Hello,

We sell pool equipment to owners of private pools, and our dealers ask for an automatic cleaning robot under our own label. It should cover the floor and the walls by itself, brush them, and filter the dirt out of the water. We plan on 20,000 a year.

The pools are up to 2.5 m deep, outdoors, with treated water from 5 to 36 °C. The robot must be sealed to IP68 at that depth. It runs from the pool-side supply that we already sell: 24 V DC, 180 W at most, with a stop button. Our floating cable goes with it, 12 m long, two cores, 9 mm thick.

It should travel at least 10 m a minute and move at least 14 m³ of water an hour. It should hold 2.5 litres of leaves and grit, and keep back grains from 0.2 mm up. Owners empty it at the poolside with wet hands. They won't turn a dripping machine over or look for a tool.

One person carries it, so keep it under 8 kg dry, without the cable. It has to fit our storage caddy, which takes 430 mm in width, 420 mm in length and 400 mm in height. People lift it out full of water, and some haul it up by the cable whatever the manual says. Both ways must bear 190 N.

The factory cost should stay under 150 euros, without supply and cable. We assemble and test in our own hall. Around us are die casters, turning and sheet-metal shops, plastic and rubber moulders, extruders, foam and fabric converters, board assemblers and the usual catalogue suppliers.

Please send us a design that we can quote tools for.

Kind regards,
Product management, pool care

The designer's answer:

**What the pool asks of the machine**

- At 2.5 m the water presses with 1000 × 9.81 × 2.5 = 24.5 kPa on everything sealed.
- On a wall nothing holds the robot but its own water jet, so it must weigh almost nothing under water.
- Lifted out, it weighs 190 N with the water still in it. Handle and cable each take that alone.
- The supply gives 180 / 24 = 7.5 A for pump, drive and brush together.

**Design decisions**

1. **Tracks, not four wheels.** Four driven wheels need a belt or shaft from front to rear on each side, and the belly can ground on an edge between them. A track is that belt, and it fills the 255 mm between the low axles. The belly clears the floor by 12 mm, or 9.5 mm under its drain flap.

2. **One pump cleans and holds.** A separate thruster for the walls would need a third kind of motor and another seal. Instead the filtered water leaves square to the floor. At an estimated 16 m³/h (0.0044 m³/s) through the 63 mm duct, it leaves at 1.4 m/s and pushes with about 6 N. With friction of 0.5 that holds 3 N on a wall, against about 2 N of weight under water. Both figures are to be tested. Two foam floats high in the shell and a 0.33 kg steel plate low at the rear set weight and trim.

3. **Filter on top, motors below.** A bag in the belly means turning the robot over. A basket beside the motors, with the roller in front, takes 177 + 145 + 76 = 398 mm of the 420 and leaves 22 for walls, play, hinge and latch. So the basket sits higher, above the roller's rear and the front of the motor box, under a clear lid that opens by 144.5°, and lifts straight out. Water enters by a belly slot, rises through a duct and a silicone flap into the basket, and leaves through mesh on five sides. The pump stands behind it.

4. **One dry box for three motors.** Three separate housings need three covers and three cable entries. One box has one lid gasket, three shaft seals and one socket. It is glass-filled PP with 3.5 mm walls. A die-cast aluminium box would conduct better, but the motors draw 118 W and deliver 84 W, and the remaining 34 W cost only about 3 K across 0.12 m² of plastic wall. The air film inside costs far more, and metal doesn't change it. The cost aim settles it: plastic.

5. **Drive.** Each side has a 93 rpm gearmotor. Its 21-tooth pinion turns a 42-tooth ring inside the high wheel, which gives 46.5 rpm. The track wraps that wheel by only 42°, three or four teeth, and a peak of 5 N m puts 5 / 0.0405 = 123 N on them. An idler gear therefore takes the torque on to the rear wheel, where the track wraps 153° and 12 or 13 teeth share it. The motor gives 2 N m rated at the wheel. The brush needs about 0.6 N m of that, and moving the robot far less; both are estimates.

6. **One wheel for six places.** Every wheel carries track teeth, ring gear and spur gear, though not every place uses all three. One acetal tool replaces three. The wheels turn on HDPE bushes, lubricated by the water.

7. **No tensioner.** The wheels stretch the TPU track by 1.1 percent, for an estimated 33 N of tension. A tensioner would add a moving axle on each side.

8. **A split brush.** The front wheels turn the roller at twice their own speed, so its fins scrub instead of rolling along. In a turn the tracks run at different speeds, so the left one drives a short section and the right one a long one, kept in line by a 6 mm rod. The floor bends the fins by about 1 mm.

9. **Pump.** A four-bladed impeller, 63 mm across, sits directly on the motor shaft. Its pitch of 55 mm at 2,800 rpm would move 26 m³/h without slip or losses; we count on 16. The outlet grille comes off to clear it. With the grille off, a hand can reach the running impeller, and its barbs alone would let it be pulled off by hand. So two screws in the deck hold it down, with large washers that lap its ring by 1.5 mm. With one screw the far side could be prised up; with two, and the cowl under the whole ring, it can't tilt.

10. **Lifting loads.** The hollow handle stands on two M4 screws. Taken as a simple beam over 222 mm, its grip sees 190 × 222 / 4 = 10.5 N m and about 10 MPa. Two ribbed halves clamp the cable's jacket and stop under a sleeve in the shell, to keep a pull off the plug; the ribs' grip on the jacket at 190 N isn't shown yet.

11. **Electrics.** The board limits the pump to a mean of 3.45 A and each drive to 2 A, 7.45 A for the three motors, behind an 8 A fuse. Each kind of lead has its own header, so a swapped plug does no harm. No cable crosses a moving joint. Under the deck the supply cable makes one loop of 28 mm radius, so the top can be lifted off, slid along the cable and laid aside with the plug in.

**How each family is made, at 20,000 a year**

- Chassis, shell, deck, handle, side covers, latch plate: injection-moulded ASA, for sun and pool water. Drafted, with rounded inside corners.
- Motor box, its lid, impeller, cable stop, basket handle: moulded PP-GF30. The seats for bearings and seals are bored afterwards to 21.9 mm, since draft would spoil them.
- Wheels, gears, catch, hinge blocks: moulded acetal. Wheel bushes: moulded HDPE.
- Basket and its lid: moulded PP over die-cut polyester mesh. Outlet grille: moulded PP.
- Clear lid: moulded polycarbonate. Cowl and roller adapters: moulded ABS. Floats: moulded foam.
- Tracks and cable sleeve: moulded TPU. Brushes: moulded TPE. Flaps: moulded silicone.
- Roller tubes: sawn PVC pipe, bored at the ends, because the pipe's own bore strays. Rods: sawn 316 bar. Ballast: blanked 316. Latch spring: coiled 304 wire. Box gasket: pressed NBR. Board: two layers, reflowed, with the headers soldered in afterwards.
- Bought: motors, 608 bearings, 8 × 22 × 7 seals, socket and plugs, pins, A4 screws.

**Assembly, from the dry core outward**

1. Press in the bearings, then fit desiccant, board and motors. Push the greased seals over the shafts last.
2. Plug in the leads, lay the gasket, close the box with 16 screws and leak-test it.
3. Fit impeller and cowl.
4. Put drain flap, ballast and motor unit into the chassis.
5. Build the top, thread the cable through and clamp its stop. Tighten the plug on the box, then lower the top and screw it on.
6. Fit roller, idlers, wheels, bushes, pinions, tracks and side covers.
7. Snap in the grille and screw it down, hinge on the lid, drop in the basket.

For service, three screws a side open the track drive. The basket needs no tool; the grille needs a screwdriver.

**Check against the brief**

- Floor and walls: to be tested; the grip on the wall is the open point, and the floats must grow if the jet proves too weak. The steering software isn't in the model.
- IP68 at 2.5 m, water from 5 to 36 °C: to be tested. We expect about 60 °C in the box in the warmest water.
- Sun and treated water: to be tested; chlorine attacks acetal and NBR, so gears, gasket and seals need a soak test.
- Supply of 24 V, 180 W: met in normal running, 118 W for the motors; with all three at their limits the board takes about 7.5 A, which leaves no reserve, so the drives' limit must drop by the limits' tolerance. Cable of 9 mm: met, the two-pin plug's gland takes 6 to 10 mm.
- Travel of 10 m/min: met, 12 m/min at rated speed.
- Flow of 14 m³/h: to be tested; estimate 16, part of it unfiltered through the gaps round the clear lid.
- Debris, 2.5 litres: met, about 3.2.
- Grains from 0.2 mm: met by the mesh at 0.15 mm; missed at the edge of the basket's lid, where the play is 0.25 mm, and at the collar round the duct's top, where it is 0.19 mm, or up to 0.39 mm off centre. A soft lip round that lid's skirt must close the play before release, also when the rear edge lifts; it adds a moulding step. Its form has to be worked out: a lip that points down would catch on the basket's wall as the lid swings shut, and one that points up would give way to the water. The model doesn't have this lip yet, nor the soft ring that the collar needs.
- Emptying without a tool or turning over: met, latch and basket work by hand with the robot upright.
- Under 8 kg: estimate 6.7 kg, to be weighed.
- Caddy: met, 390 of 430 mm wide, 377 of 420 long, 363 of 400 high over the handle.
- 190 N on handle and cable: to be tested; the nose of the cable's stop is only 0.65 mm a side wider than the hole above it. It must be widened or shown by a sum to hold, and the handle's feet worked out.
- 150 euros: not costed; quotes for parts and assembly must show it. The plastic box, the shared wheel and the missing tensioner serve it.

**Weak spots still open**

- The track loses tension as it creeps, and nothing takes that up. The creep must be measured, and the track moulded shorter if teeth skip.
- On a dirty mesh the rear edge of the basket's lid lifts, by an estimated 3 mm at 1 kPa, and lets dirt past until the lid has its lip.
- Gaps round the clear lid add up to about 460 mm² against 3,750 at the basket's inlet, and cost suction. That lid needs a soft seal, not drawn so far.
- The latch spring is 304 wire, which may pit in chlorinated water; 316 wire must replace it.

design.py (build123d, millimetres) builds the pieces and their assembly, and ends with product, the parts list, where each made piece names the folder of its shop programs. Its other words: bodies: what moves as one, the first standing still; joins: how the copies of a body hold; joints: a tree, each at 0 in the pose drawn; stops: copies that meet at the end of a range; couples: gears, screws, belts and cables; rolls: how it runs on the floor; springs: their two ends; cables: drawn only; order: each copy with the way it comes from, and how far; show: about six seconds of the product at work; comes_out: pulls right out; along: threaded on before the wire is fixed; limbs: a latch, tab or flap that bends as part of its piece; yearly: how many are made in a year; spec: the ratings, loads, sizes and flows of such a product; drives: what moves each axis. Part 1 of 3:

FILE: design.py
"""Pool cleaning robot. X runs to the right, Y to the rear, Z up."""

from math import acos, asin, atan2, copysign, cos, degrees, dist, pi, radians, sin, tan

from build123d import *


# Mouldings and their screws
DRAFT = 0.6
WALL, SKIN = 3, 2.5
BLEND, ROOT = 1.5, 0.8  # inside radii: between walls, and at the roots of ribs and bosses
BIG_SCREW, BIG_PILOT, BIG_HOLE, BIG_BOSS = 4.2, 3.3, 4.6, 8.4
SMALL_SCREW, SMALL_PILOT, SMALL_HOLE, SMALL_BOSS = 2.9, 2.3, 3.2, 6
FILLED_PILOT = 3.6  # for the big screw in glass-filled plastic
M4_HOLE, M4_WASHER = 4.4, 0.8
PIN_D, PIN_L = 3, 10

# Tracks and wheels; places are (y, z)
TRACK_IN, TRACK_W = 169, 26
WHEEL_R, TRACK_T, TREAD = 40.5, 3, 1
TRACK_TEETH, WHEEL_TEETH, TOOTH_H, TOOTH_W = 90, 30, 4, 19.6
TRACK_STRETCH = 1.4  # the wheels push the track out so far, which stretches it by 1.1 percent, to about 33 N
BELT_R = WHEEL_R - TRACK_STRETCH
TRACK_R, PITCH_R = BELT_R + TRACK_T + TREAD, BELT_R + 1.25
AXLE_Z = TRACK_R + TRACK_STRETCH  # it stands on its tracks; tracks and brushes are drawn unstretched, and the fins, which the floor bends back by 1 mm, straight
FRONT_AXLE, REAR_AXLE, DRIVE_AXLE = (-127.5, AXLE_Z), (127.5, AXLE_Z), (39, AXLE_Z + 45)
AXLES = [FRONT_AXLE, REAR_AXLE, DRIVE_AXLE]
WHEEL_W, HUB_W, JOURNAL_R = 22.5, 11.5, 25
MODULE, RING_TEETH, PINION_TEETH, BACKLASH = 1.5, 42, 21, 0.3
OFFSET = MODULE * (RING_TEETH - PINION_TEETH) / 2
PINION_ANGLES = [206, 0, 270]  # where each bush's bore lies, seen from its axle; the first sets how far the floor bends the brush's fins
BUSH_FLOOR, BUSH_SCREW_R, BUSH_SCREW_ANGLE = -3.5, 13, 115
GEAR_IN, GEAR_W, AXLE_D, AXLE_HEX = 14.3, 8, 14, 11
SPUR_MODULE, SPUR_TEETH, IDLER_TEETH, IDLER_IN, STUD_D = 2.25, WHEEL_TEETH, 15, 160.6, 20  # from the top wheel, by an idler, to the rear wheel
COVER_IN, COVER_POST, GATE_ROOM = 192.3, 168, 1.5  # the lower edge keeps so far from the track, for the gate's mark
COVER_SCREWS = [(-70, 46), (-24, 76), (60, 28)]

# Roller
ROLLER_END, ROLLER_SPLIT, ROLLER_GAP = 150, 80, 2
ROLLER_R, FINS, FIN_T, FIN_TWIST, TAB_PITCH, TAB_GAP = 38, 16, 1.6, 24, 40, 4
TUBE_D, TUBE_WALL, ADAPTER_FLANGE, SOCKET_DEPTH, ROD_D, SLEEVE_STRETCH = 40, 2, 2, 18, 6, 1.2
TUBE_SEAT, TUBE_SEAT_L = 36.4, 15  # bored, as the pipe's own bore strays from 35.2 to 36.2

# Chassis
FLOOR_Z, TUB_HALF, TUB_FRONT, TUB_REAR = 12, 154, -162, 150
TRAY_R, TRAY_OUT = 40.5, 168.4
INLET_L, INLET_W, INLET_Y, DUCT_Y, DUCT_R = 150, 25, -12, -33.6, 6
DRAIN_Y, FLAP_Y, FLAP_HOLE, FLAP_PLUGS = -55, INLET_Y + 20.5, 4.2, [-66, -33, 0, 33, 66]
FLAP_T, FLAP_LEAF, FLAP_HINGE = 1.5, 2.5, 6  # the strip that bends, the leaf over the opening, and how far from the plugs they meet
FOOT_D, FOOT_HOLE, PILOT_D, PILOT_H = 17, 5.2, 16, 3.3
BALLAST_L, BALLAST_W, BALLAST_T = 234, 46, 4
TOWER_Z, TOWER_D, TOWER_BOSS = 197, 13.6, 12
FRONT_SCREWS, REAR_SCREWS = [(68, -134.2), (-68, -134.2)], [(80, 166), (-80, 166)]  # the front ones go in from above, under the basket's flange

# Shell: the top leans forward, and so does the hem
TOP_LEAN, HEM_LEAN = 15, 7
TOP = Plane((0, -50, 244), x_dir=(1, 0, 0), z_dir=(0, -sin(radians(TOP_LEAN)), cos(radians(TOP_LEAN))))
HEM = Plane((0, -172, 114), x_dir=(1, 0, 0), z_dir=(0, -sin(radians(HEM_LEAN)), cos(radians(HEM_LEAN))))
LEDGE, STEP, LIP, SHELF = -2, -0.15, 1.5, -9
# Half of the outline, rear to front: x, y at the hem; x, y at the rim; 1 for a straight flank, 0.3 for a full one
SHELL_ROWS = [
    (0, 197, 0, 165, 1), (55, 196, 45, 164, 1), (103, 190, 80, 156, 1), (143, 166, 108, 134, 1),
    (160, 130, 123, 104, 0.9), (167, 92, 130, 76, 0.55), (170, 52, 134, 48, 0.3), (171, 8, 135, 8, 0.3),
    (170, -43, 135, -43, 0.5), (168, -92, 134, -88, 0.7), (164, -123, 131, -113, 0.8), (155, -144, 124, -129, 0.8),
    (140, -158, 112, -141, 0.8), (120, -165, 98, -147, 0.7), (92, -169, 80, -150, 0.6), (50, -171, 45, -151.5, 0.6),
    (0, -172, 0, -152, 0.6)]
BACK_R, BACK_START, BACK_FALL = 90, 110, 50
OPENING_HALF, OPENING_FRONT, OPENING_REAR, OPENING_R = 121, -93, 91, 46
HOOK_IN, HOOK_OUT, HOOK_RAKE, KEEPER = 33.5, 51, 32, (-99.4, -6.9)  # barb and keeper meet square to the line to the latch's pivot, so that no load turns it open
SILL_Y, SILL_TOP, LID_PLAY = 37.8, 4.1, 0.3  # the wall behind the well, which the shut lid closes on
DECK_FRONT, DECK_REAR, CELL_X, CELL_Y = 54, 154, 9, 6
DECK_EDGE = 0.45  # the radius of its lower edge, which would else end in a feather at the rear
DECK_SCREWS, DECK_SEAT = [(90, 70, 258), (-90, 70, 258), (76, 132, 243), (-76, 132, 243)], 3
OUTLET, OUTLET_R, OUTLET_TOP, VANES = (-24, 96), 33.5, 275, 14
GRILLE_SCREWS, GRILLE_SCREW_L, GRILLE_WASHER = [(-56.7, 115), (8.7, 115)], 9.5, 1  # their large washers lap the grille's ring by 1.5
BARB_Z, BARB_LAND, BARB_RAKE, BARB_ANGLES, BARB_SPAN, ARM_L = 1.7, 0.5, 35, (30, 150, 270), 14, 16
SLIT_TURN, SLIT_DRAFT, KEY_W, KEY_H = 2.5, 3, 1.7, 5  # the slits beside the grille's arms, and the deck's key in one of them
CABLE_AT, CABLE_D, SLEEVE_D, SLEEVE_SEAT, SLEEVE_NECK = (67, 103), 9, 13, 262, 11
STOP_D, STOP_L, STOP_NECK, STOP_NOSE, STOP_MIDDLE, STOP_RIB_PITCH, STOP_BITE = 14.5, 27.5, 3.2, 6, 16.5, 6, 0.8
STOP_HALF, STOP_T, STOP_BOSS, STOP_SCREW = 14.5, 3.2, 7.5, 10.5
LOOP_R, LOOP_Z, LOOP_SHIFT = 28, 203, 6  # the cable's service loop under the deck
AIR_VENTS, AIR_VENT_D = [(x, DECK_FRONT + 7 + 4 * CELL_Y) for x in (-11 * CELL_X, 11 * CELL_X)], 4.6  # they let the air out as it sinks
FLOAT_AT, FLOAT_TOP, FLOAT_H, PEG_D = (127, -15), 205, 80, 11

# Carrying handle
HANDLE_Y, HANDLE_Z, HANDLE_LEAN, HANDLE_DEPTH, HANDLE_SEAM = 66.5, 274, 35, 27, 22
HANDLE_OUT, HANDLE_IN, HANDLE_L, GRIP_W = 124, 109.5, 108, 21
HANDLE_SCREW = ((HANDLE_OUT + HANDLE_IN) / 2, HANDLE_Y + 14)

# Clear lid and latch, in the frame of the top with the lid shut
HINGE, LID_OPEN, HINGE_ROD_D, HINGE_ROD_L = (99, 9), 144.5, 4, 156
BLOCK_IN, BLOCK_W, BLOCK_R, BLOCK_Z, BLOCK_SCREW, BLOCK_SEAT = 66, 24, 6.5, 267, 83.5, 276.5
LID_HALF, LID_FRONT, LID_R, LID_H, LID_BREAK, LID_RIB = 126, -101, 55, 19, 62, 1.8
LATCH_PIVOT, LATCH_SWING, LATCH_HALF, STUB_D = (-91.5, 10), 11, 51, 5
LATCH_FACE, LATCH_REAR, LATCH_FOOT, TONGUE_HALF, TONGUE_Y, NOTCH_REAR = -98.7, -76, 1.15, 19.6, -80.2, -71.5
PLATE_Z, PLATE_T, CATCH_REST, LATCH_SCREW, LATCH_PEG = 4.5, 2.2, 12, (43, -80.5), (24.5, -80.5)
CATCH_FRONT = LATCH_FACE + 2.4
SPRING_Y, SPRING_D, SPRING_WIRE, SPRING_FREE = -74, 6.5, 0.6, 14.5

# Filter basket, in the frame of the top
BASKET_HALF, BASKET_FRONT, BASKET_REAR, BASKET_R = 104.5, -80, 78.2, 36
BASKET_FLOOR, BASKET_TAPER, BASKET_WALL, PLATFORM_Z, MESH_T = -125, 4, 2, -105, 0.3
RIM_HALF, RIM_FRONT, RIM_REAR, RIM_R = 115, -90.5, 86.5, 45
WINDOW_PITCH, WINDOW_L, WINDOW_BAR = 49.5, 69.5, 5
SCREEN_PIVOT, BAIL_PIVOT, BAIL_H, BAIL_IN, BAIL_OUT = (77, -SKIN / 2), (-26, -SKIN), 8, 107, 110.4
RIM_TOP, RIM_TURN, SCREEN_SWING, BAIL_SWING = 1, -13.5, 142, 146
SCREEN_SKIRT, SCREEN_SKIRT_T, SCREEN_SKIRT_IN = 10, 1.6, BASKET_WALL + 0.25  # under the basket's lid, inside the basket's wall
PANE_TOP, PANE_BOTTOM = -20, -114
DUCT_TOP, COLLAR_H, COLLAR_FLARE = PLATFORM_Z - WALL - 0.5, 4, 16

# Sealed motor unit
BOX_HALF, BOX_FRONT, BOX_REAR, BOX_FLOOR, BOX_TOP, BOX_WALL, BOX_FLANGE = 120, 10, 131, 19.3, 112, 3.5, 12
BOX_FEET = [(100, 27), (-100, 27), (100, 106), (-100, 106)]
BOX_R, BOX_SCREW_OUT, BOX_SCREW_X, BOX_SCREW_Y, FLANGE_T = 11.5, 7, (-72, -24, 24, 72), (62, 97), 4.2
GASKET_D, GROOVE_W, GROOVE_DEPTH = 3, 4, 2.3
SHAFT_D, SHAFT_FLATS, SEAL_D, SEAL_W, SEAT_D = 8, 6, 22, 7, 21.9  # 608 bearing and 8 x 22 x 7 seal in one bore
DRIVE_SEAT, DRIVE_SHAFT_END, SHAFT_GRIP = 119.5, 150, 15
GEARBOX_FACE, GEARBOX_W, GEARBOX_L, GEARMOTOR_L, CRADLE_PLAY = 113, 42, 36, 94, 0.3
PUMP_FLANGE, PUMP_FLANGE_T, PUMP_HOLES, PUMP_SHAFT_END = 57, 4, 47, 157
PUMP_SEAT = BOX_TOP + 3
IMPELLER_R, IMPELLER_HUB, BLADES, BLADE_SPAN, BLADE_PITCH = 31.5, 10, 4, 72, 55
COWL_Z, COWL_TOP, COWL_EAR_R, GUARD_BARS, COWL_EARS = 134, 250, 47, 20, (0, 135, 225)
SOCKET_D, SOCKET_FLAT, SOCKET_SEAT, SOCKET_TOP, SOCKET_POLE, BOX_PLUG_TOP = 17, 15.6, 1.2, 13.7, 2.5, 60  # panel socket M17 x 1, heights over the box lid
BOARD_AT, BOARD_L, BOARD_W, BOARD_T, BOARD_HOLE_IN = (61, 94, 37), 100, 58, 1.6, 4
SACHET, SACHET_AT, SACHET_Z = (40, 30, 8), (BOARD_AT[0], BOARD_AT[1] + 4), 28.8  # the desiccant, in a fence under the board
SOCKETS = {"J1": (32, 23), "J2": (-32, -23), "J3": (7, -23), "J4": (30, -23), "J5": (-33, 24), "J6": (-17, 24)}
VH_PITCH, VH_ROW, VH_HOLE, XH_PITCH, XH_ROW = 3.96, 0.55, 1.7, 2.5, 0.53  # JST VH and XH; the row of pins lies so far off the body's middle
# Each kind of lead has a header of its own, so that no swapped plug does harm: its body, its first pin, and where it stands
HEADERS = {"Power": ((7.9, 8.5, 9), (-VH_PITCH / 2, VH_ROW), ["J1"]),  # VH, two ways
           "Pump": ((11.8, 8.5, 9), (-VH_PITCH, VH_ROW), ["J2"]),  # VH, three ways with the middle one empty
           "Drive": ((7.4, 5.8, 7), (-XH_PITCH / 2, XH_ROW), ["J3", "J4"]),  # XH, two ways
           "Sensor": ((9.9, 5.8, 7), (-XH_PITCH, XH_ROW), ["J5", "J6"])}  # XH, three ways

PLUG_AT, PLUG_HEADING, PLUG_NUT_D = (388, 414), 249, 34
CABLE_LOOPS = [PLUG_AT, (445, 570), (485, 705), (490, 860), (320, 990), (110, 960), (78, 820), (115, 740), (255, 590), (290, 520), (300, 420),
               (170, 320), (-20, 330), (-110, 430), (-80, 510), (-10, 565), (75, 595), (170, 590)]

UP = (Align.CENTER, Align.CENTER, Align.MIN)
CUT, KEEP = Mode.SUBTRACT, Mode.INTERSECT
SIDES = (-1, 1)


# Sketches and small features

def slope(height, angle=DRAFT):
    return height * tan(radians(angle))


def polar(radius, angle, centre=(0, 0)):
    return centre[0] + radius * cos(radians(angle)), centre[1] + radius * sin(radians(angle))


def both(x, *rest):
    return [(side * x, *rest) for side in SIDES]


def level(z, way=1):
    """A level plane that looks up, or down if way is -1."""
    return Plane((0, 0, z), x_dir=(way, 0, 0), z_dir=(0, 0, way))


def across(x, way=1, at=(0, 0)):
    """A plane across the robot, with Y and Z as its own axes if way is 1."""
    return Plane((x, *at), x_dir=(0, 1, 0), z_dir=(way, 0, 0))


def facing(edges, plane):
    """The face inside edges drawn on XY, laid on the plane and looking the same way."""
    face = Face(Wire(edges))
    return plane * (face if face.normal_at().Z > 0 else Face(Wire([edge.reversed(reconstruct=True) for edge in reversed(edges)])))


def outline(plane, *corners):
    """A closed outline through corners (u, v) or (u, v, radius)."""
    points, runs = [Vector(*c[:2]) for c in corners], []
    for k, p in enumerate(points):
        radius = corners[k][2] if len(corners[k]) > 2 else 0
        a, b = (points[k - 1] - p).normalized(), (points[(k + 1) % len(points)] - p).normalized()
        half = acos(a.dot(b)) / 2
        runs.append([p + a * (radius / tan(half)), p + (a + b).normalized() * (radius / sin(half) - radius), p + b * (radius / tan(half))] if radius else [p])
    edges = []
    for run, after in zip(runs, runs[1:] + runs[:1]):
        edges += [Edge.make_three_point_arc(*run)] if len(run) > 1 else []
        edges += [Edge.make_line(run[-1], after[0])] if (run[-1] - after[0]).length > 1e-6 else []
    return facing(edges, plane)


def mirrored(plane, *half):
    """An outline from its right half."""
    return outline(plane, *half, *[(-c[0], *c[1:]) for c in reversed(half)])


def plan(plane, half, front, rear, front_r=0, rear_r=0):
    return mirrored(plane, (half, front, front_r), (half, rear, rear_r))


def patch(plane, u0, u1, v0, v1, radius=0):
    return outline(plane, (u0, v0, radius), (u1, v0, radius), (u1, v1, radius), (u0, v1, radius))


def disc(plane, diameter, at=(0, 0)):
    return plane * Pos(*at) * Face(Wire.make_circle(diameter / 2))


def section(*corners):
    """Half of a round piece's section: (radius, z)."""
    return outline(Plane.XZ, *corners)


def post(diameter, height, mode=Mode.ADD, draft=DRAFT):
    """A boss, or with CUT a cored hole, that narrows along its axis."""
    Cone(diameter / 2, diameter / 2 - slope(height, draft), height, align=UP, mode=mode)


def boss(diameter, height, mode=Mode.ADD, draft=DRAFT, root=ROOT):
    """A post with a rounded root, let a little into the face that it stands on."""
    radius = diameter / 2
    toe = radius + 1.2 * root
    add(Solid.revolve(section((0, -0.2), (toe, -0.2), (toe, 0), (radius, 0, root), (radius - slope(height, draft), height), (0, height)), 360, Axis.Z), mode=mode)


def hole(diameter, depth):
    Cylinder(diameter / 2, depth, align=UP, mode=CUT)


def downward(*points):
    return [Location(p, (180, 0, 0)) for p in points]


def block(x0, x1, y0, y1, z0, z1, mode=Mode.ADD):
    extrude(patch(level(z0), x0, x1, y0, y1), z1 - z0, mode=mode)


def faces_on(body, plane):
    """The body's faces that lie in the plane and look its way."""
    return [face for face in body.faces().filter_by(GeomType.PLANE)
            if face.normal_at().dot(plane.z_dir) > 0.9999 and abs(plane.to_local_coords(face.center()).Z) < 0.01]


def sharp_corners(body, faces, inside=True):
    """The edges at which these faces meet their neighbours in a sharp inside corner, or in an outside one."""
    beside, corners = {}, ShapeList()
    for face in body.faces():
        for edge in face.edges():
            beside.setdefault(edge, []).append(face)
    for face in faces:
        for edge in face.edges():
            at, others = edge @ 0.5, [other for other in beside[edge] if other != face]
            if others and edge not in corners and face.normal_at(at).cross(others[0].normal_at(at)).dot(edge % 0.5) * (-1 if inside else 1) > 0.3:
                corners.append(edge)
    return corners


def round_roots(body, plane, radius=ROOT):
    """Rounds the roots of all that stands on the body's faces in the plane."""
    fillet(sharp_corners(body, faces_on(body, plane)), radius)


def gear_outline(plane, module, teeth, root, tip, thickness):
    """Involute teeth, 20 degrees; thickness is taken on the pitch circle."""
    pitch = module * teeth / 2
    base = pitch * cos(radians(20))
    involute = lambda r: tan(acos(base / r)) - acos(base / r)
    half = lambda r: degrees(thickness / 2 / pitch + involute(pitch) - involute(max(r, base)))
    flank, edges = (max(root, base), (max(root, base) + tip) / 2, tip), []
    for k in range(teeth):
        at, step = 360 * k / teeth, 360 / teeth
        rise, fall = [polar(r, at - half(r)) for r in flank], [polar(r, at + half(r)) for r in reversed(flank)]
        edges += [Edge.make_line(polar(root, at - half(root)), rise[0])] if root < base else []
        edges += [Edge.make_three_point_arc(*rise), Edge.make_line(rise[-1], fall[0]), Edge.make_three_point_arc(*fall)]
        edges += [Edge.make_line(fall[-1], polar(root, at + half(root)))] if root < base else []
        edges += [Edge.make_line(polar(root, at + half(root)), polar(root, at + step - half(root)))]
    return facing(edges, plane)


def spur_outline(plane, teeth):
    """A gear of the idler's train, with 0.5 of backlash in each mesh."""
    pitch = SPUR_MODULE * teeth / 2
    return gear_outline(plane, SPUR_MODULE, teeth, pitch - 1.25 * SPUR_MODULE, pitch + 0.95 * SPUR_MODULE, pi * SPUR_MODULE / 2 - 0.25)


def hexagon(plane, flats):
    return outline(plane, *[polar(flats / 2 / cos(pi / 6), 60 * k) for k in range(6)])


def flatted(plane, play):
    """A motor shaft with its two flats."""
    radius, flat = SHAFT_D / 2 + play, SHAFT_FLATS / 2 + play
    end = (radius ** 2 - flat ** 2) ** 0.5
    return facing([edge for side in SIDES for edge in (Edge.make_line((side * flat, -side * end), (side * flat, side * end)),
                                                       Edge.make_three_point_arc((side * flat, side * end), (0, side * radius), (-side * flat, side * end)))], plane)


def shaft_socket(z):
    """A drafted seat for a motor shaft, with a lead-in at its mouth."""
    loft([flatted(level(z), 0.16), flatted(level(z + SHAFT_GRIP), 0.02)], mode=CUT)
    with Locations((0, 0, z)):
        post(SHAFT_D + 1.4, 0.6, CUT, 45)


# Tracks, wheels and gears

ROLLER_AXLE = polar(OFFSET, PINION_ANGLES[0], FRONT_AXLE)
MOTOR_AXLE = polar(OFFSET, PINION_ANGLES[2], DRIVE_AXLE)
RUNS = [(dist(a, b), degrees(atan2(b[1] - a[1], b[0] - a[0])) % 360 - 90) for a, b in zip(AXLES, AXLES[1:] + AXLES[:1])]  # length, outward normal
WRAPS = [(RUNS[k - 1][1], (RUNS[k][1] - RUNS[k - 1][1]) % 360) for k in range(3)]  # where the track meets each wheel, and how far it goes round
TRACK_PITCH = (sum(run[0] for run in RUNS) + 2 * pi * PITCH_R) / TRACK_TEETH
IDLER_REACH = SPUR_MODULE * (SPUR_TEETH + IDLER_TEETH) / 2
IDLER_LEAN = degrees(acos(RUNS[1][0] / 2 / IDLER_REACH))
TO_IDLER = RUNS[1][1] + 90 + IDLER_LEAN, RUNS[1][1] + 270 - IDLER_LEAN  # seen from the rear wheel, and from the top wheel
IDLER_AXLE = polar(IDLER_REACH, TO_IDLER[0], REAR_AXLE)


def along_track(length):
    """The point on the triangle of the axles, and the outward angle, so far along the pitch line."""
    for axle, (start, wrap), (run, normal) in zip(AXLES, WRAPS, RUNS):
        if length <= radians(wrap) * PITCH_R:
            return axle, start + degrees(length / PITCH_R)
        length -= radians(wrap) * PITCH_R
        if length <= run:
            return polar(length, normal + 90, axle), normal
        length -= run


TOOTH_PLACES = [along_track((k + 0.5) * TRACK_PITCH) for k in range(TRACK_TEETH)]
WHEEL_ANGLES = [(on := [angle for at, angle in TOOTH_PLACES if at == axle])[len(on) // 2] for axle in AXLES]
IDLER_ANGLE = TO_IDLER[0] + 180 + (180 - (WHEEL_ANGLES[1] - TO_IDLER[0]) * SPUR_TEETH) / IDLER_TEETH
WHEEL_ANGLES[2] = TO_IDLER[1] - ((IDLER_ANGLE - TO_IDLER[1] - 180) * IDLER_TEETH + 180) / SPUR_TEETH
GEAR_ANGLES = [at + (wheel - at) * RING_TEETH / PINION_TEETH for at, wheel in zip(PINION_ANGLES, WHEEL_ANGLES)]


def track_outline(plane, radius):
    edges = []
    for k, (axle, (start, wrap)) in enumerate(zip(AXLES, WRAPS)):
        edges.append(Edge.make_three_point_arc(*[polar(radius, start + wrap * part, axle) for part in (0, 0.5, 1)]))
        edges.append(Edge.make_line(polar(radius, start + wrap, axle), polar(radius, start + wrap, AXLES[(k + 1) % 3])))
    return facing(edges, plane)


def bush_screws(k):
    return [polar(BUSH_SCREW_R, PINION_ANGLES[k] + side * BUSH_SCREW_ANGLE, AXLES[k]) for side in SIDES]


def make_track():
    """Drawn unstretched, in the shape that it has on its wheels, about its middle plane."""
    places = [Location(at, angle) for at, angle in TOOTH_PLACES]
    rib = mirrored(Plane.XY, (1.5, -0.3), (0.8, TREAD)).rotate(Axis.Z, -90).moved(Pos(TRACK_R - TREAD))
    tooth = mirrored(Plane.XY, (2.7, -0.5), (1.45, TOOTH_H)).rotate(Axis.Z, 90).moved(Pos(BELT_R))
    with BuildPart() as track:
        with BuildSketch():
            add(track_outline(Plane.XY, TRACK_R - TREAD))
            add([place * rib for place in places])
            add(track_outline(Plane.XY, BELT_R), mode=CUT)
        extrude(amount=TRACK_W / 2, both=True)
        extrude([place * tooth for place in places], TOOTH_W / 2, both=True)
    return track.part


def make_wheel():
    """Z runs outward. Teeth outside for the track, a ring gear inside for the pinion, and on the back a spur gear for the idler."""
    rim, groove, ring = WHEEL_R, WHEEL_R - TOOTH_H - 0.2, MODULE * RING_TEETH / 2
    tooth = [c for k in range(WHEEL_TEETH) for c in (
        polar(groove, (k + 0.27) * 360 / WHEEL_TEETH), polar(rim, (k + 0.37) * 360 / WHEEL_TEETH),
        polar(rim, (k + 0.63) * 360 / WHEEL_TEETH), polar(groove, (k + 0.73) * 360 / WHEEL_TEETH))]
    bore, hub = JOURNAL_R + 0.2, JOURNAL_R + 2.7
    with BuildPart() as wheel:
        Cylinder(rim + 0.05, SKIN, align=UP)
        extrude(outline(level(SKIN), *tooth), WHEEL_W - SKIN, taper=DRAFT)
        extrude(gear_outline(level(WHEEL_W, -1), MODULE, RING_TEETH, ring - 0.8 * MODULE, ring + 1.3 * MODULE, pi * MODULE / 2 + BACKLASH), WHEEL_W - SKIN, taper=DRAFT, mode=CUT)
        post(2 * hub, HUB_W)
        revolve(section((0, 0), (bore - slope(HUB_W), 0), (bore, HUB_W - 0.5), (bore + 0.5, HUB_W), (0, HUB_W)), Axis.Z, mode=CUT)
        extrude(spur_outline(Plane.XY, SPUR_TEETH), -GEAR_W)
        with Locations((0, 0, -GEAR_W)):
            post(2 * JOURNAL_R + 6.8, GEAR_W, CUT)
    return wheel.part


def make_idler_gear():
    """Gears the rear wheel, which has 13 teeth in the track, to the top wheel, which has 3. The flanges of the two keep it on its stud"""
    bore = STUD_D / 2 + 0.15
    with BuildPart() as idler:
        extrude(spur_outline(Plane.XY, IDLER_TEETH), GEAR_W)
        revolve(section((0, 0), (bore + 0.5, 0), (bore, 0.5), (bore - slope(GEAR_W), GEAR_W), (0, GEAR_W)), Axis.Z, mode=CUT)
    return idler.part


def make_wheel_bush():
    """Carries a wheel, keeps it on by its flange, and bears a pinion off centre, in a tube that a hole in the chassis clocks"""
    low, flange, top, floor = BUSH_FLOOR, HUB_W + 0.3, GEAR_IN - 0.5, BUSH_FLOOR + WALL
    foot = JOURNAL_R - slope(flange - low)
    with BuildPart() as bush:
        revolve(section((0, low), (foot - 0.5, low), (foot, low + 0.5), (JOURNAL_R, flange), (JOURNAL_R + 4, flange), (JOURNAL_R + 4, top),
                        (JOURNAL_R - 2.2, top), (JOURNAL_R - 2.5, floor, 1), (0, floor)), Axis.Z)
        with Locations((OFFSET, 0, floor)):
            post(AXLE_D + 4, top - floor)
        with Locations(*downward((OFFSET, 0, low))):
            post(AXLE_D + 3, TRACK_IN + low - TUB_HALF + 2)
        chamfer(bush.faces().sort_by(Axis.Z)[0].edges(), 0.4)
        with Locations(*downward((OFFSET, 0, top))):
            post(AXLE_D + 0.3, 35, CUT)
        with Locations(*[(*polar(BUSH_SCREW_R, side * BUSH_SCREW_ANGLE), low) for side in SIDES]):
            hole(BIG_HOLE, WALL)
    return bush.part


def pinion_blank(end):
    """The gear with its axle, still solid, which runs inward to end."""
    pitch, top = MODULE * PINION_TEETH / 2, GEAR_IN + GEAR_W
    with BuildPart() as blank:
        extrude(gear_outline(level(GEAR_IN), MODULE, PINION_TEETH, pitch - 1.35 * MODULE, pitch + MODULE, pi * MODULE / 2 - 0.1), GEAR_W)
        revolve(section((6.8, top), (7, GEAR_IN + SKIN, 0.6), (11, GEAR_IN + SKIN, 0.6), (11.2, top)), Axis.Z, mode=CUT)
        with Locations(*downward((0, 0, GEAR_IN))):
            post(AXLE_D, GEAR_IN - end)
    return blank.part


def make_drive_pinion():
    """Two flats take the torque from the motor shaft, and a screw holds it on. It runs in the bush only beside its teeth"""
    seat, neck = DRIVE_SHAFT_END - TRACK_IN, GEAR_IN - 9
    with BuildPart() as pinion:
        add(pinion_blank(neck))
        chamfer(pinion.faces().sort_by(Axis.Z)[0].edges(), 0.15)
        with Locations(*downward((0, 0, neck))):
            post(AXLE_D - 0.6, neck - seat + SHAFT_GRIP)
        shaft_socket(seat - SHAFT_GRIP)
        with Locations((0, 0, seat)):
            hole(M4_HOLE, WALL)
        with Locations(*downward((0, 0, GEAR_IN + GEAR_W))):
            post(8.6, GEAR_IN + GEAR_W - seat - WALL, CUT)
    return pinion.part


def make_roller_pinion():
    """Its hexagon drives the roller"""
    shoulder = ROLLER_END + 0.4 - TRACK_IN
    with BuildPart() as pinion:
        add(pinion_blank(shoulder))
        extrude(hexagon(level(shoulder, -1), AXLE_HEX), SOCKET_DEPTH - 0.5, taper=DRAFT)
        with Locations(*downward((0, 0, GEAR_IN + GEAR_W))):
            post(8, GEAR_IN + GEAR_W - shoulder + SOCKET_DEPTH - WALL, CUT)
    return pinion.part


def side_cover():
    """The right one; it guides the track and keeps the roller pinion in"""
    out = COVER_IN + SKIN
    with BuildPart() as cover:
        extrude(track_outline(across(COVER_IN), BELT_R - 0.2), SKIN)
        split(bisect_by=level(AXLE_Z - BELT_R + GATE_ROOM), keep=Keep.TOP)
        chamfer(cover.faces().sort_by(Axis.X)[-1].edges(), 1.2)
        for a, b in zip(COVER_SCREWS, COVER_SCREWS[1:] + COVER_SCREWS[:1]):
            rib = Plane((COVER_IN, *a), x_dir=(0, b[0] - a[0], b[1] - a[1]), z_dir=(-1, 0, 0))
            extrude(rib * mirrored(across(0), (1.8, -0.2), (1.8, 0), (0.8, 0, ROOT), (0.8 - slope(6), 6)), dist(a, b), dir=rib.x_dir)
        with Locations(*[across(COVER_IN, -1, at) for at in COVER_SCREWS]):
            boss(14, COVER_IN - COVER_POST, root=SKIN / 2)
        with Locations(across(COVER_IN, -1, ROLLER_AXLE)):
            post(AXLE_D, 0.7, draft=45)
        with Locations(*[across(out, -1, at) for at in COVER_SCREWS]):
            post(9.6, out - COVER_POST - SKIN, CUT)
            hole(BIG_HOLE, out - COVER_POST)
        with Locations(*[across(out, -1, at) for at in AXLES]):
            post(52, 0.5, CUT, 45)
    return cover.part


def make_right_cover():
    return side_cover()


def make_left_cover():
    with BuildPart() as cover:
        add(mirror(side_cover(), Plane.YZ, mode=Mode.PRIVATE))
    return cover.part


# Roller

END_SLEEVE_L = ROLLER_END - ROLLER_SPLIT - ROLLER_GAP / 2
MID_SLEEVE_L = 2 * ROLLER_SPLIT - ROLLER_GAP
SHORT_TUBE_L = END_SLEEVE_L - 2 * ADAPTER_FLANGE
LONG_TUBE_L = ROLLER_END + MID_SLEEVE_L / 2 - 2 * ADAPTER_FLANGE
ROLLER_ROD_L = 2 * (ROLLER_END - SOCKET_DEPTH) + 1


def brush_sleeve(length, twist, cuts):
    """Soft fins on a sleeve; cuts are where even and odd fins are parted into tabs."""
    root = TUBE_D / 2 + 1.5
    fin = outline(Plane.XY, (root - 1, -FIN_T / 2), (ROLLER_R, -FIN_T / 2 + 0.2), (ROLLER_R, FIN_T / 2 - 0.2), (root - 1, FIN_T / 2))
    tabs = []
    for row, places in enumerate(cuts):
        ends = [0, *[at + side * TAB_GAP / 2 for at in places for side in SIDES], length]
        for a, b in zip(ends[::2], ends[1::2]):
            sections = [(Location((0, 0, z), twist * z / length) * fin).outer_wire() for z in (a, (a + b) / 2, b)]
            tab = Solid.make_loft(sections) if twist else Solid.extrude(Pos(0, 0, a) * fin, (0, 0, b - a))
            tabs += [tab.rotate(Axis.Z, 360 * k / FINS) for k in range(row, FINS, 2)]
    with BuildPart() as sleeve:
        Cylinder(root, length, align=UP, rotation=(0, 0, 180 / FINS))
        add(tabs)
        hole(TUBE_D - SLEEVE_STRETCH, length)
    return sleeve.part


def make_left_sleeve():
    return brush_sleeve(END_SLEEVE_L, -FIN_TWIST, ([24], [44]))


def make_right_sleeve():
    return brush_sleeve(END_SLEEVE_L, FIN_TWIST, ([END_SLEEVE_L - 24], [END_SLEEVE_L - 44]))


def make_middle_sleeve():
    return brush_sleeve(MID_SLEEVE_L, 0, [[first + k * TAB_PITCH for k in range(4)] for first in (12, 26)])


def tube(diameter, bore, length):
    with BuildPart() as piece:
        Cylinder(diameter / 2, length, align=UP)
        if bore:
            hole(bore, length)
    return piece.part


def roller_tube(length):
    with BuildPart() as pipe:
        add(tube(TUBE_D, TUBE_D - 2 * TUBE_WALL, length))
        with Locations(Location(), *downward((0, 0, length))):
            hole(TUBE_SEAT, TUBE_SEAT_L)
            post(TUBE_SEAT + 1, 0.5, CUT, 45)
    return pipe.part


def make_short_tube():
    return roller_tube(SHORT_TUBE_L)


def make_long_tube():
    return roller_tube(LONG_TUBE_L)


def make_roller_rod():
    return tube(ROD_D, 0, ROLLER_ROD_L)


def make_roller_adapter():
    """Ends a tube: a hexagon socket for the pinion, behind it a bearing for the rod, and holes that flood and drain the tube"""
    plug, hub, top = TUBE_SEAT / 2 - 0.05, SOCKET_DEPTH + 2.2, SOCKET_DEPTH + 9
    with BuildPart() as adapter:
        revolve(section((0, 0), (TUBE_D / 2 - 0.1, 0), (TUBE_D / 2 - 0.1, ADAPTER_FLANGE), (plug, ADAPTER_FLANGE), (plug - 0.15, 15.5), (plug - 0.65, 16),
                        (plug - 2, 16), (plug - 2.2, 2.2, 0.8), (8.4, 2.2, 0.8), (8.1, hub, 1), (5.5, hub), (5.4, top), (0, top)), Axis.Z)
        extrude(hexagon(Plane.XY, AXLE_HEX + 0.25), SOCKET_DEPTH, taper=DRAFT, mode=CUT)
        post(AXLE_HEX + 2.6, 0.8, CUT, 45)
        with PolarLocations(12.1, 3):
            hole(5, WALL)
        with Locations(*downward((0, 0, top))):
            post(ROD_D + 0.4, top - SOCKET_DEPTH, CUT)
            post(ROD_D + 1.4, 0.6, CUT, 45)
    return adapter.part


# Chassis

def height_on(plane, y):
    return plane.origin.Z - (y - plane.origin.Y) * plane.z_dir.Y / plane.z_dir.Z


def skin_ring(rise, inset=0):
    """The shell's outline part of the way from its hem (0) to its rim (1)."""
    def points(t):
        half = [Vector(x0, y0) + Vector(x1 - x0, y1 - y0) * (b * t + (1 - b) * t ** 3) for x0, y0, x1, y1, b in SHELL_ROWS]
        return half + [Vector(-p.X, p.Y) for p in half[-2:0:-1]]

    ring, guide, spacing, moved = points(rise), points(0.5), [0], []
    for k, p in enumerate(ring):
        after = (k + 1) % len(ring)
        spacing.append(spacing[-1] + (guide[after] - guide[k]).length)
        way = ((p - ring[k - 1]).normalized() + (ring[after] - p).normalized()).normalized()
        x, y = p.X + way.Y * inset, p.Y - way.X * inset
        moved.append(Vector(x, y, (1 - rise) * height_on(HEM, y) + rise * height_on(TOP.offset(LEDGE), y)))
    return Face(Wire([Edge.make_spline(moved, periodic=True, parameters=spacing)]))


def tub_body(inside):
    """The chassis tub up to well above the hem, or the room in it."""
    w, low, high = WALL * inside, 5, 170
    lean = slope(high - low, 1.5)
    halves = (TUB_HALF - 2.6 - slope(high - low, 0.55), TUB_HALF - 2.6) if inside else (TUB_HALF, TUB_HALF)
    shape = lambda z, half, inset: mirrored(level(z), (half, TUB_FRONT + inset, 38 - w), (half, TUB_REAR - 24 - inset + 0.55 * w), (half - 24 + 0.55 * w, TUB_REAR - inset, 20 - w))
    with BuildPart() as tub:
        loft([shape(low, halves[0], w + lean), shape(high, halves[1], w - 0.5)])
        extrude(outline(across(-200), (-95 + w, FLOOR_Z + w, 4 - w / 2), (136 - w / 2, FLOOR_Z + w, 12 - w), (170, 45 + 1.3 * w), (170, 200),
                        (-200, 200), (-200, 92 + w), (-97.8 + w, 88 + w, 44 + w)), 400, mode=KEEP)
    return tub.part


def tray_back(side):
    """The inner face of a track tray's back plate, which leans for the lower mould half."""
    return Plane((side * (TUB_HALF - 2.2), 0, 0), x_dir=(0, 1, 0), z_dir=(side * cos(radians(DRAFT)), 0, sin(radians(DRAFT))))


def track_tray():
    """The right side's rim, bush seats, idler stud and posts; they stand out from the tub's wall."""
    depth, seat = TRAY_OUT - TUB_HALF, TRACK_IN + BUSH_FLOOR - TUB_HALF
    screws = ((seat, [at for k in range(3) for at in bush_screws(k)]), (COVER_POST - TUB_HALF, COVER_SCREWS))
    with BuildPart() as tray:
        extrude(track_outline(across(TUB_HALF), TRAY_R), depth, taper=1)
        with BuildPart() as blend:  # where the rim's upper runs stand on the tub's wall
            add(tray.part)
            extrude(track_outline(across(TUB_HALF), TRAY_R + 2), -1)
            round_roots(blend, across(TUB_HALF), SKIN / 2)
            extrude(patch(across(TUB_HALF), TUB_FRONT + 41, TUB_REAR - 27, AXLE_Z, TOWER_Z), 2, both=True, mode=KEEP)
        extrude(track_outline(across(TRAY_OUT), TRAY_R - 2.4), -depth, taper=1, mode=CUT)
        extrude(track_outline(across(TUB_HALF), TRAY_R), -5)
        split(bisect_by=tray_back(1), keep=Keep.TOP)
        with Locations(*[across(TUB_HALF, 1, at) for at in AXLES]):
            post(2 * JOURNAL_R + 5.2, depth)
        with Locations(*[across(TRAY_OUT, -1, at) for at in AXLES]):
            post(2 * JOURNAL_R + 0.1, depth, CUT)
        rib = patch(Plane.XY, 0, IDLER_REACH - JOURNAL_R - 1.5, -1, 1)  # they brace the stud, and the idler runs against them
        ways = (TO_IDLER[0] + 180, TO_IDLER[1] + 180, RUNS[1][1], RUNS[1][1] + 180)
        extrude([across(TUB_HALF, 1, IDLER_AXLE) * rib.rotate(Axis.Z, way) for way in ways], IDLER_IN - 0.3 - TUB_HALF, taper=DRAFT)
        with Locations(across(TUB_HALF, 1, IDLER_AXLE)):
            post(STUD_D + 2 * slope(IDLER_IN - TUB_HALF), depth)
        with Locations(across(TRAY_OUT, -1, IDLER_AXLE)):
            post(STUD_D - 2 * SKIN, depth, CUT)
        shoulder = patch(Plane.XY, JOURNAL_R - 4, JOURNAL_R + 1, -1, 1)  # four under each bush, so that it can't rock
        extrude([across(TUB_HALF, 1, at) * shoulder.rotate(Axis.Z, angle + turn) for at, angle in zip(AXLES, PINION_ANGLES) for turn in range(45, 360, 90)], seat, taper=DRAFT)
        for out, places in screws:
            with Locations(*[across(TUB_HALF, 1, at) for at in places]):
                post(BIG_BOSS, out)
        round_roots(tray, across(TUB_HALF), SKIN / 2)
        for out, places in screws:
            with Locations(*[across(TUB_HALF + out, -1, at) for at in places]):
                post(BIG_PILOT + 0.1, out, CUT)
    return tray.part


def duct_body(more):
    """The water's way up from the floor, and so much more all round."""
    with BuildPart(mode=Mode.PRIVATE) as duct:
        extrude(plan(level(FLOOR_Z), INLET_L / 2 + 1.5 + more, DUCT_Y - INLET_W / 2 - 1 - more, DUCT_Y + INLET_W / 2 + 1 + more), 140, taper=DRAFT)
        fillet(duct.edges().group_by(Axis.Z)[1], DUCT_R - SKIN + more)
        split(bisect_by=TOP.offset(DUCT_TOP), keep=Keep.BOTTOM)
    return duct.part


def make_chassis():
    inside, shoulder, duct = FLOOR_Z + WALL, TOWER_Z - TOWER_BOSS, duct_body(SKIN)
    with BuildPart() as room:
        add(tub_body(True))
        add(duct, mode=CUT)
        with Locations(*downward(*[(x, y, shoulder) for x, y in FRONT_SCREWS])):
            post(TOWER_D, 130, CUT, -DRAFT)
        fillet([edge for edge in sharp_corners(room, room.faces(), False) if edge.center().Z < HEM.origin.Z], BLEND)
        with Locations(*[(x, y, inside) for x, y in BOX_FEET[:2]]):  # these two locate the motor box
            boss(PILOT_D, BOX_FLOOR - inside, CUT, 1)
        with Locations(*[(x, y, inside) for x, y in BOX_FEET[2:]]):
            post(FOOT_D, BOX_FLOOR - inside, CUT, 10)
    with BuildPart() as chassis:
        add(tub_body(False))
        split(bisect_by=HEM, keep=Keep.BOTTOM)
        with BuildPart():
            extrude(skin_ring(0, 1.2), WALL, dir=(0, 0, -1))
            for side in SIDES:  # the flange thins outward, over the slides
                wedge = Plane((tray_back(side).origin.X, HEM.origin.Y, HEM.origin.Z - WALL), x_dir=(side, 0, slope(1, 1)), z_dir=HEM.z_dir - Vector(side * slope(1, 1) * HEM.z_dir.Z, 0, 0))
                extrude(patch(wedge, 0, 30, -400, 400), -2, mode=CUT)
        fillet([edge for edge in sharp_corners(chassis, chassis.faces()) if edge.center().Z > HEM.origin.Z - 2 * WALL], BLEND)
        extrude(skin_ring(0, 4.2), WALL, dir=(0, 0, 1))  # the lip that locates the shell
        extrude(skin_ring(0, 6), WALL, dir=(0, 0, 1), mode=CUT)
        with BuildPart():
            with Locations(*downward(*[(x, y, TOWER_Z) for x, y in REAR_SCREWS])):
                post(TOWER_D, 60, draft=-DRAFT)
            split(bisect_by=HEM.offset(-1), keep=Keep.TOP)
        round_roots(chassis, HEM)
        add([tray := track_tray(), mirror(tray, Plane.YZ, mode=Mode.PRIVATE)])
        fillet(sharp_corners(chassis, [face for side in SIDES for face in faces_on(chassis, tray_back(side).reverse())]), BLEND)
        add(duct)
        with Locations(*downward(*[(x, y, shoulder) for x, y in FRONT_SCREWS])):
            post(TOWER_D, shoulder - 93, draft=-DRAFT)
        add(room.part, mode=CUT)
        add(duct_body(0), mode=CUT)
        with Locations(*[(x, y, shoulder) for x, y in FRONT_SCREWS]):
            post(BIG_BOSS + 0.2, TOWER_BOSS)
        with Locations(*downward(*[(x, y, TOWER_Z) for x, y in FRONT_SCREWS])):
            post(BIG_PILOT + 0.1, TOWER_BOSS + WALL, CUT)
        with Locations(*downward(*[(x, y, shoulder - WALL) for x, y in FRONT_SCREWS], *[(x, y, TOWER_Z - WALL) for x, y in REAR_SCREWS])):
            post(9, 120, CUT, -DRAFT)
        with Locations(*[(x, y, TOWER_Z - WALL) for x, y in REAR_SCREWS]):
            hole(BIG_HOLE, WALL)
        with Locations(*[(x, y, FLOOR_Z) for x, y in BOX_FEET]):
            post(10.6, BOX_FLOOR - WALL - FLOOR_Z, CUT, 10)
            hole(FOOT_HOLE, BOX_FLOOR - FLOOR_Z)
        with Locations(*[across(side * (TUB_HALF + BLEND), -side, polar(OFFSET, angle, at)) for side in SIDES for at, angle in zip(AXLES, PINION_ANGLES)]):
            post(AXLE_D + 3, 4.5 + BLEND, CUT, 1)
        extrude([patch(level(FLOOR_Z), x - 7, x + 7, DRAIN_Y - 31, DRAIN_Y - 9, 2) for x in range(-63, 64, 18)], WALL, mode=CUT)  # drain grid
        with Locations(*[(x, DRAIN_Y, FLOOR_Z) for x in FLAP_PLUGS]):
            hole(FLAP_HOLE, WALL)
    return chassis.part


def make_ballast():
    """It lies over the motor box's rear feet. With the floats it leaves about 2 N under water, and trims the robot level"""
    with BuildPart() as plate:
        extrude(plan(Plane.XY, BALLAST_L / 2, -BALLAST_W / 2, BALLAST_W / 2, 5, 5), BALLAST_T)
        with Locations(*both(BOX_FEET[0][0], 0)):
            hole(FOOT_D + 0.6, BALLAST_T)
    return plate.part


def make_flap():
    """Silicone of Shore A 50; it hangs on five pull-through plugs and bends in the thin strip beside them. One shuts the drain, and one
    the basket's inlet, where the thick leaf bears the water in the body as the robot is lifted out"""
    strip = outline(across(0), (-FLAP_HINGE, FLAP_T), (FLAP_HINGE, FLAP_T), (FLAP_HINGE, FLAP_LEAF), (FLAP_T - FLAP_LEAF - FLAP_HINGE, FLAP_LEAF))
    with BuildPart() as flap:
        extrude(plan(Plane.XY, INLET_L / 2 + 4, -36, 4, 3, 3), FLAP_LEAF)
        extrude(strip, INLET_L, both=True, mode=CUT)
        plug = revolve(section((0, 0), (2, 0), (2, -WALL), (2.7, -WALL), (2.7, -WALL - 0.5), (1.2, -WALL - 3), (0, -WALL - 3)), Axis.Z, mode=Mode.PRIVATE)
        with Locations(*[(x, 0) for x in FLAP_PLUGS]):
            add(plug)
    return flap.part


# Shell, deck and carrying handle

BACK_CENTRE = tuple(TOP.from_local_coords((0, BACK_START, LEDGE - BACK_R)))[1:]
HINGE_AT = tuple(TOP.from_local_coords((0, *HINGE)))[1:]


def under_top(depth):
    """All that lies more than depth under the leaning top and the round back."""
    radius, start, end = BACK_R - depth, 90 + TOP_LEAN, 90 - BACK_FALL
    arc = [polar(radius, angle, BACK_CENTRE) for angle in (start, (start + end) / 2, end)]
    front, rear = polar(-300, TOP_LEAN, arc[0]), polar(130, -BACK_FALL, arc[2])
    path = [arc[2], rear, (rear[0], 50), (front[0], 50), front, arc[0]]
    edges = [Edge.make_three_point_arc(*arc), *[Edge.make_line(a, b) for a, b in zip(path, path[1:])]]
    return Solid.extrude(facing(edges, across(-200)), (400, 0, 0))


def back_drum(depth):
    """The cylinder of the round back, depth under its skin."""
    return Solid.make_cylinder(BACK_R - depth, 400, Plane((-200, *BACK_CENTRE), x_dir=(0, 0, -1), z_dir=(1, 0, 0)))


def deck_plan(z, more=0):
    inner, corner = HANDLE_IN - 3 + more, HANDLE_Y + HANDLE_DEPTH + 4 - more
    return mirrored(level(z), (inner, DECK_FRONT - more, 4), (inner, corner, 2), (117 + more, corner, 2), (107 + more, 131, 40), (82 + more / 2, DECK_REAR + more, 30))


def well_plan(z, half, front, rear, radius, corner):
    return mirrored(TOP.offset(z), (half, front, radius), (half, rear - corner), (half - corner, rear))


def shelf_openings(z, more=0):
    """The room for the basket, and beside and behind it the ways by which the top filter's water gets down to the pump."""
    plane = TOP.offset(z)
    return [plan(plane, BASKET_HALF + 2 + more, BASKET_FRONT - 2 - more, BASKET_REAR + 3 + more / 2, BASKET_R + 2, 12),
            plan(plane, OPENING_HALF - 3.4 + more / 2, -40 - more, 62 + more, 3, 3), plan(plane, 85 + more, 70, RIM_REAR - 1.5 + more / 2, 0, 3)]


def hook_notch(side):
    return extrude(patch(level(222), side * (HOOK_IN - 1), side * (HOOK_OUT + 4), -147.1, -134.4), -17, taper=DRAFT, mode=Mode.PRIVATE)


def lid_height(y, depth=0):
    """The lid's rear slope, or depth under it."""
    return LID_H - depth - (y - LID_BREAK) * (LID_H - HINGE[1] - 5) / (HINGE[0] - LID_BREAK)

def rear_sill():
    """The wall behind the well, and the cheeks that fill the cut ends of the lid's skirt."""
    def up_to(x0, x1, *line):
        return Solid.extrude(TOP * outline(across(x0), *line, (line[-1][0], -15), (line[0][0], -15)), (x1 - x0, 0, 0))

    outer, skirt, side_of_block = LID_HALF - 1.6, LID_HALF - 6.2, BLOCK_IN + BLOCK_W + 0.5
    under_lid = [(y, lid_height(y, SKIN + LID_PLAY)) for y in (80, 110)]
    under_skirt = [(y + LID_PLAY / 2, z - LID_PLAY) for y, z in (SKIRT_END[0], *SKIRT_END[:1:-1])]
    with BuildPart(mode=Mode.PRIVATE) as sill:
        for side in SIDES:
            with BuildPart():
                extrude(patch(level(261), side * side_of_block, side * outer, SILL_Y, SILL_Y + 3.1), 22, taper=DRAFT)
                extrude(patch(level(261), side * (outer - WALL), side * outer, SILL_Y - 10, SILL_Y + 3.1), 22, taper=DRAFT)
                add(up_to(-skirt, skirt, *under_lid) + up_to(-140, 140, *under_skirt), mode=KEEP)
        with BuildPart():
            extrude(plan(level(261), BLOCK_IN - 0.4, SILL_Y, SILL_Y + 3.1), 22, taper=DRAFT)
            split(bisect_by=TOP.offset(SILL_TOP), keep=Keep.BOTTOM)
    return sill.part


def make_shell():
    under, low = LEDGE - SKIN, SHELF - SKIN
    lip_y, lip_z = KEEPER
    keeper = [(lip_y - (under - lip_z) / tan(radians(HOOK_RAKE)), under), KEEPER, (lip_y + 0.3, lip_z + 0.3), (lip_y - 1.25, STEP), (lip_y - 1.55, STEP), (lip_y - 3, LEDGE - 0.3)]
    pads = [patch(level(HANDLE_Z), side * (HANDLE_IN - 1), side * (HANDLE_OUT + 0.5), HANDLE_Y - 2, HANDLE_Y + HANDLE_DEPTH + 1, 2) for side in SIDES]
    seats = [patch(level(BLOCK_Z), side * (BLOCK_IN - 0.4), side * (BLOCK_IN + BLOCK_W + 0.4), HINGE_AT[0] - BLOCK_R - 0.5, HINGE_AT[0] + BLOCK_R + 0.7) for side in SIDES]
    sill = rear_sill()
    with BuildPart() as deck_shelf:
        extrude(deck_plan(215, 3.4), 65, taper=DRAFT)
        add(back_drum(2 * SKIN), mode=CUT)
    with BuildPart() as deck_recess:
        extrude(deck_plan(280, 0.8), -65, taper=DRAFT)
        add(back_drum(SKIN), mode=CUT)
        fillet(deck_recess.faces().filter_by(GeomType.CYLINDER).sort_by(SortBy.AREA)[-1].edges(), ROOT)
    with BuildPart() as well:
        loft([well_plan(SHELF, OPENING_HALF - 3, OPENING_FRONT + 0.7, OPENING_REAR - 3.2, OPENING_R, 13),
              well_plan(LIP, OPENING_HALF, OPENING_FRONT, OPENING_REAR, OPENING_R, 14)])
        fillet(well.faces().sort_by(Axis(TOP.origin, TOP.z_dir))[0].edges(), 0.6)
    with BuildPart() as room:
        loft([skin_ring(rise, inset) for rise, inset in ((-0.04, 3), (0.33, 3), (0.7, 3.2), (1.04, 3.7))])
        add(under_top(SKIN), mode=KEEP)
        fillet([edge for edge in sharp_corners(room, room.faces(), False) if edge.center().Z > height_on(HEM, edge.center().Y)], BLEND)
        with BuildPart(mode=CUT) as well_wall:
            loft([well_plan(low, OPENING_HALF - 1, OPENING_FRONT - 1.8, OPENING_REAR - 1.4, OPENING_R + 2, 14),
                  well_plan(LEDGE, OPENING_HALF + 1.7, OPENING_FRONT - 2.3, OPENING_REAR + 1.6, OPENING_R + 2, 15)])
            extrude(well_plan(under, OPENING_HALF + 3, OPENING_FRONT - 4.2, OPENING_REAR + 3, OPENING_R + 3, 15), WALL)
            round_roots(well_wall, TOP.offset(under).reverse(), SKIN / 2)
        add(deck_shelf.part, mode=CUT)
        with Locations(*[(x, y, TOWER_Z) for x, y in REAR_SCREWS]):
            post(BIG_BOSS - 0.6, 35, CUT, -DRAFT)
        with Locations(*[(x, y, z - DECK_SEAT) for x, y, z in DECK_SCREWS]):
            post(13.4, 25, CUT, -1)
        with Locations((*CABLE_AT, SLEEVE_SEAT)):  # it takes the cable's pull
            post(SLEEVE_D + 6, SLEEVE_NECK, CUT, -1)
        fillet(sharp_corners(room, room.faces().filter_by(GeomType.CONE), False), ROOT)  # round the deck's shelf and the bosses
        with Locations(*[(x, y, TOWER_Z) for x, y in FRONT_SCREWS]):
            post(BIG_BOSS + 4, 18, CUT, -DRAFT)
        with BuildPart(mode=CUT):  # hollow pegs for the floats
            with Locations(*both(*FLOAT_AT, FLOAT_TOP - 30)):
                post(PEG_D, 80, draft=-DRAFT)
                post(PEG_D - 3.2, 80, CUT)
        extrude([pad.moved(Pos(0, 0, -4)) for pad in pads], 4, mode=CUT)
        extrude([seat.moved(Pos(0, shift, -WALL)) for seat in seats for shift in (0, 1.5)], 6, mode=CUT)
    with BuildPart() as shell:
        loft([skin_ring(rise) for rise in (0, 0.35, 0.7, 1.04)])
        add(under_top(0), mode=KEEP)
        loft([plan(TOP.offset(LEDGE - 0.5), 131, -102.8, 96, 59), plan(TOP.offset(STEP), 127.5, -101, 94.5, 56)])  # the lid's skirt lands here
        loft([well_plan(STEP, OPENING_HALF + 2.2, OPENING_FRONT - 2.4, OPENING_REAR + 3, OPENING_R + 2.4, 13),
              well_plan(LIP, OPENING_HALF + 1.5, OPENING_FRONT - 1.5, OPENING_REAR + 2.5, OPENING_R + 1.5, 13)])
        add(sill)
        extrude(pads, -WALL)
        extrude(seats, -WALL)
        extrude(seats, 10, mode=CUT)
        add(room.part, mode=CUT)
        add(deck_recess.part, mode=CUT)
        add(well.part, mode=CUT)
        for opening in shelf_openings(SHELF):
            extrude(opening.moved(Pos(0, 0, 1)), WALL + 1, dir=(0, 0, -1), mode=CUT)
        extrude(plan(TOP.offset(STEP), HOOK_OUT + 4, -99, -90), 3, dir=(0, 0, 1), mode=CUT)
        for side in SIDES:
            add(hook_notch(side), mode=CUT)
            extrude(TOP * outline(across(side * (HOOK_IN - 1.5)), *keeper), side * (HOOK_OUT - HOOK_IN + 6))
        vents = [patch(TOP, side * (x - half), side * (x + half), y - 0.8, y + 0.8) for side in SIDES for x, half, y in ((25, 5, -97.5), (16.5, 2, -102.6), (75.5, 2, -100.6))]
        extrude(vents, 5.2, dir=(0, 0, -1), mode=CUT)
        with Locations(*[(x, y, TOWER_Z) for x, y in REAR_SCREWS]):
            post(BIG_PILOT + 0.1, 17, CUT)
        with Locations(*[(x, y, TOWER_Z + WALL) for x, y in FRONT_SCREWS]):
            post(BIG_BOSS + 0.2, 25, CUT, -DRAFT)
        with Locations(*[(x, y, TOWER_Z) for x, y in FRONT_SCREWS]):
            hole(BIG_HOLE, WALL)
        with Locations(*DECK_SCREWS):
            post(BIG_BOSS + 0.5, 25, CUT, -1)
        with Locations(*downward(*DECK_SCREWS)):
            hole(BIG_HOLE, DECK_SEAT)
        saddles = [patch(level(BLOCK_Z), side * (BLOCK_IN + 0.3), side * (BLOCK_IN + 2.6), HINGE_AT[0] - 1.95, HINGE_AT[0] + 1.95) for side in SIDES]
        extrude(saddles, HINGE_AT[1] - HINGE_ROD_D / 2 - 0.03 - BLOCK_Z, taper=DRAFT)
        with Locations(*both(BLOCK_SCREW, HINGE_AT[0], BLOCK_Z)):
            post(SMALL_BOSS, BLOCK_SEAT - 2 - BLOCK_Z)
        with Locations(*downward(*both(BLOCK_SCREW, HINGE_AT[0], BLOCK_SEAT - 2))):
            post(SMALL_PILOT + 0.05, 8.5, CUT)
        with Locations(*downward(*both(*HANDLE_SCREW, HANDLE_Z))):
            hole(M4_HOLE, 4)
        x, y = HANDLE_SCREW[0], HANDLE_Y + HANDLE_SEAM  # room for the gate's mark on the handle back
        extrude(patch(level(HANDLE_Z), x - 5, x + 5, y - 1, y + 3, 1), -0.7, taper=10, mode=CUT)
        with Locations(*downward((*OUTLET, 280))):
            post(2 * OUTLET_R + 9, 35, CUT, 1)
        with Locations((*CABLE_AT, SLEEVE_SEAT)):
            post(SLEEVE_D + 0.2, SLEEVE_NECK, CUT)
        with Locations(*downward(*[(*at, 280) for at in AIR_VENTS])):
            post(AIR_VENT_D + 2, 15, CUT, 1)
    return shell.part


def deck_cells():
    """The centres of the honeycomb's cells, clear of the edge, the outlet with its screws, and the cable."""
    border = deck_plan(0, -6)
    cells = [((k + row % 2 / 2) * CELL_X, DECK_FRONT + 7 + row * CELL_Y) for row in range(13) for k in range(-13, 13)]
    return [c for c in cells if dist(c, OUTLET) > OUTLET_R + 8 and dist(c, CABLE_AT) > SLEEVE_D and border.is_inside(c)
            and all(dist(c, at) > BIG_BOSS + 1 for at in GRILLE_SCREWS)]
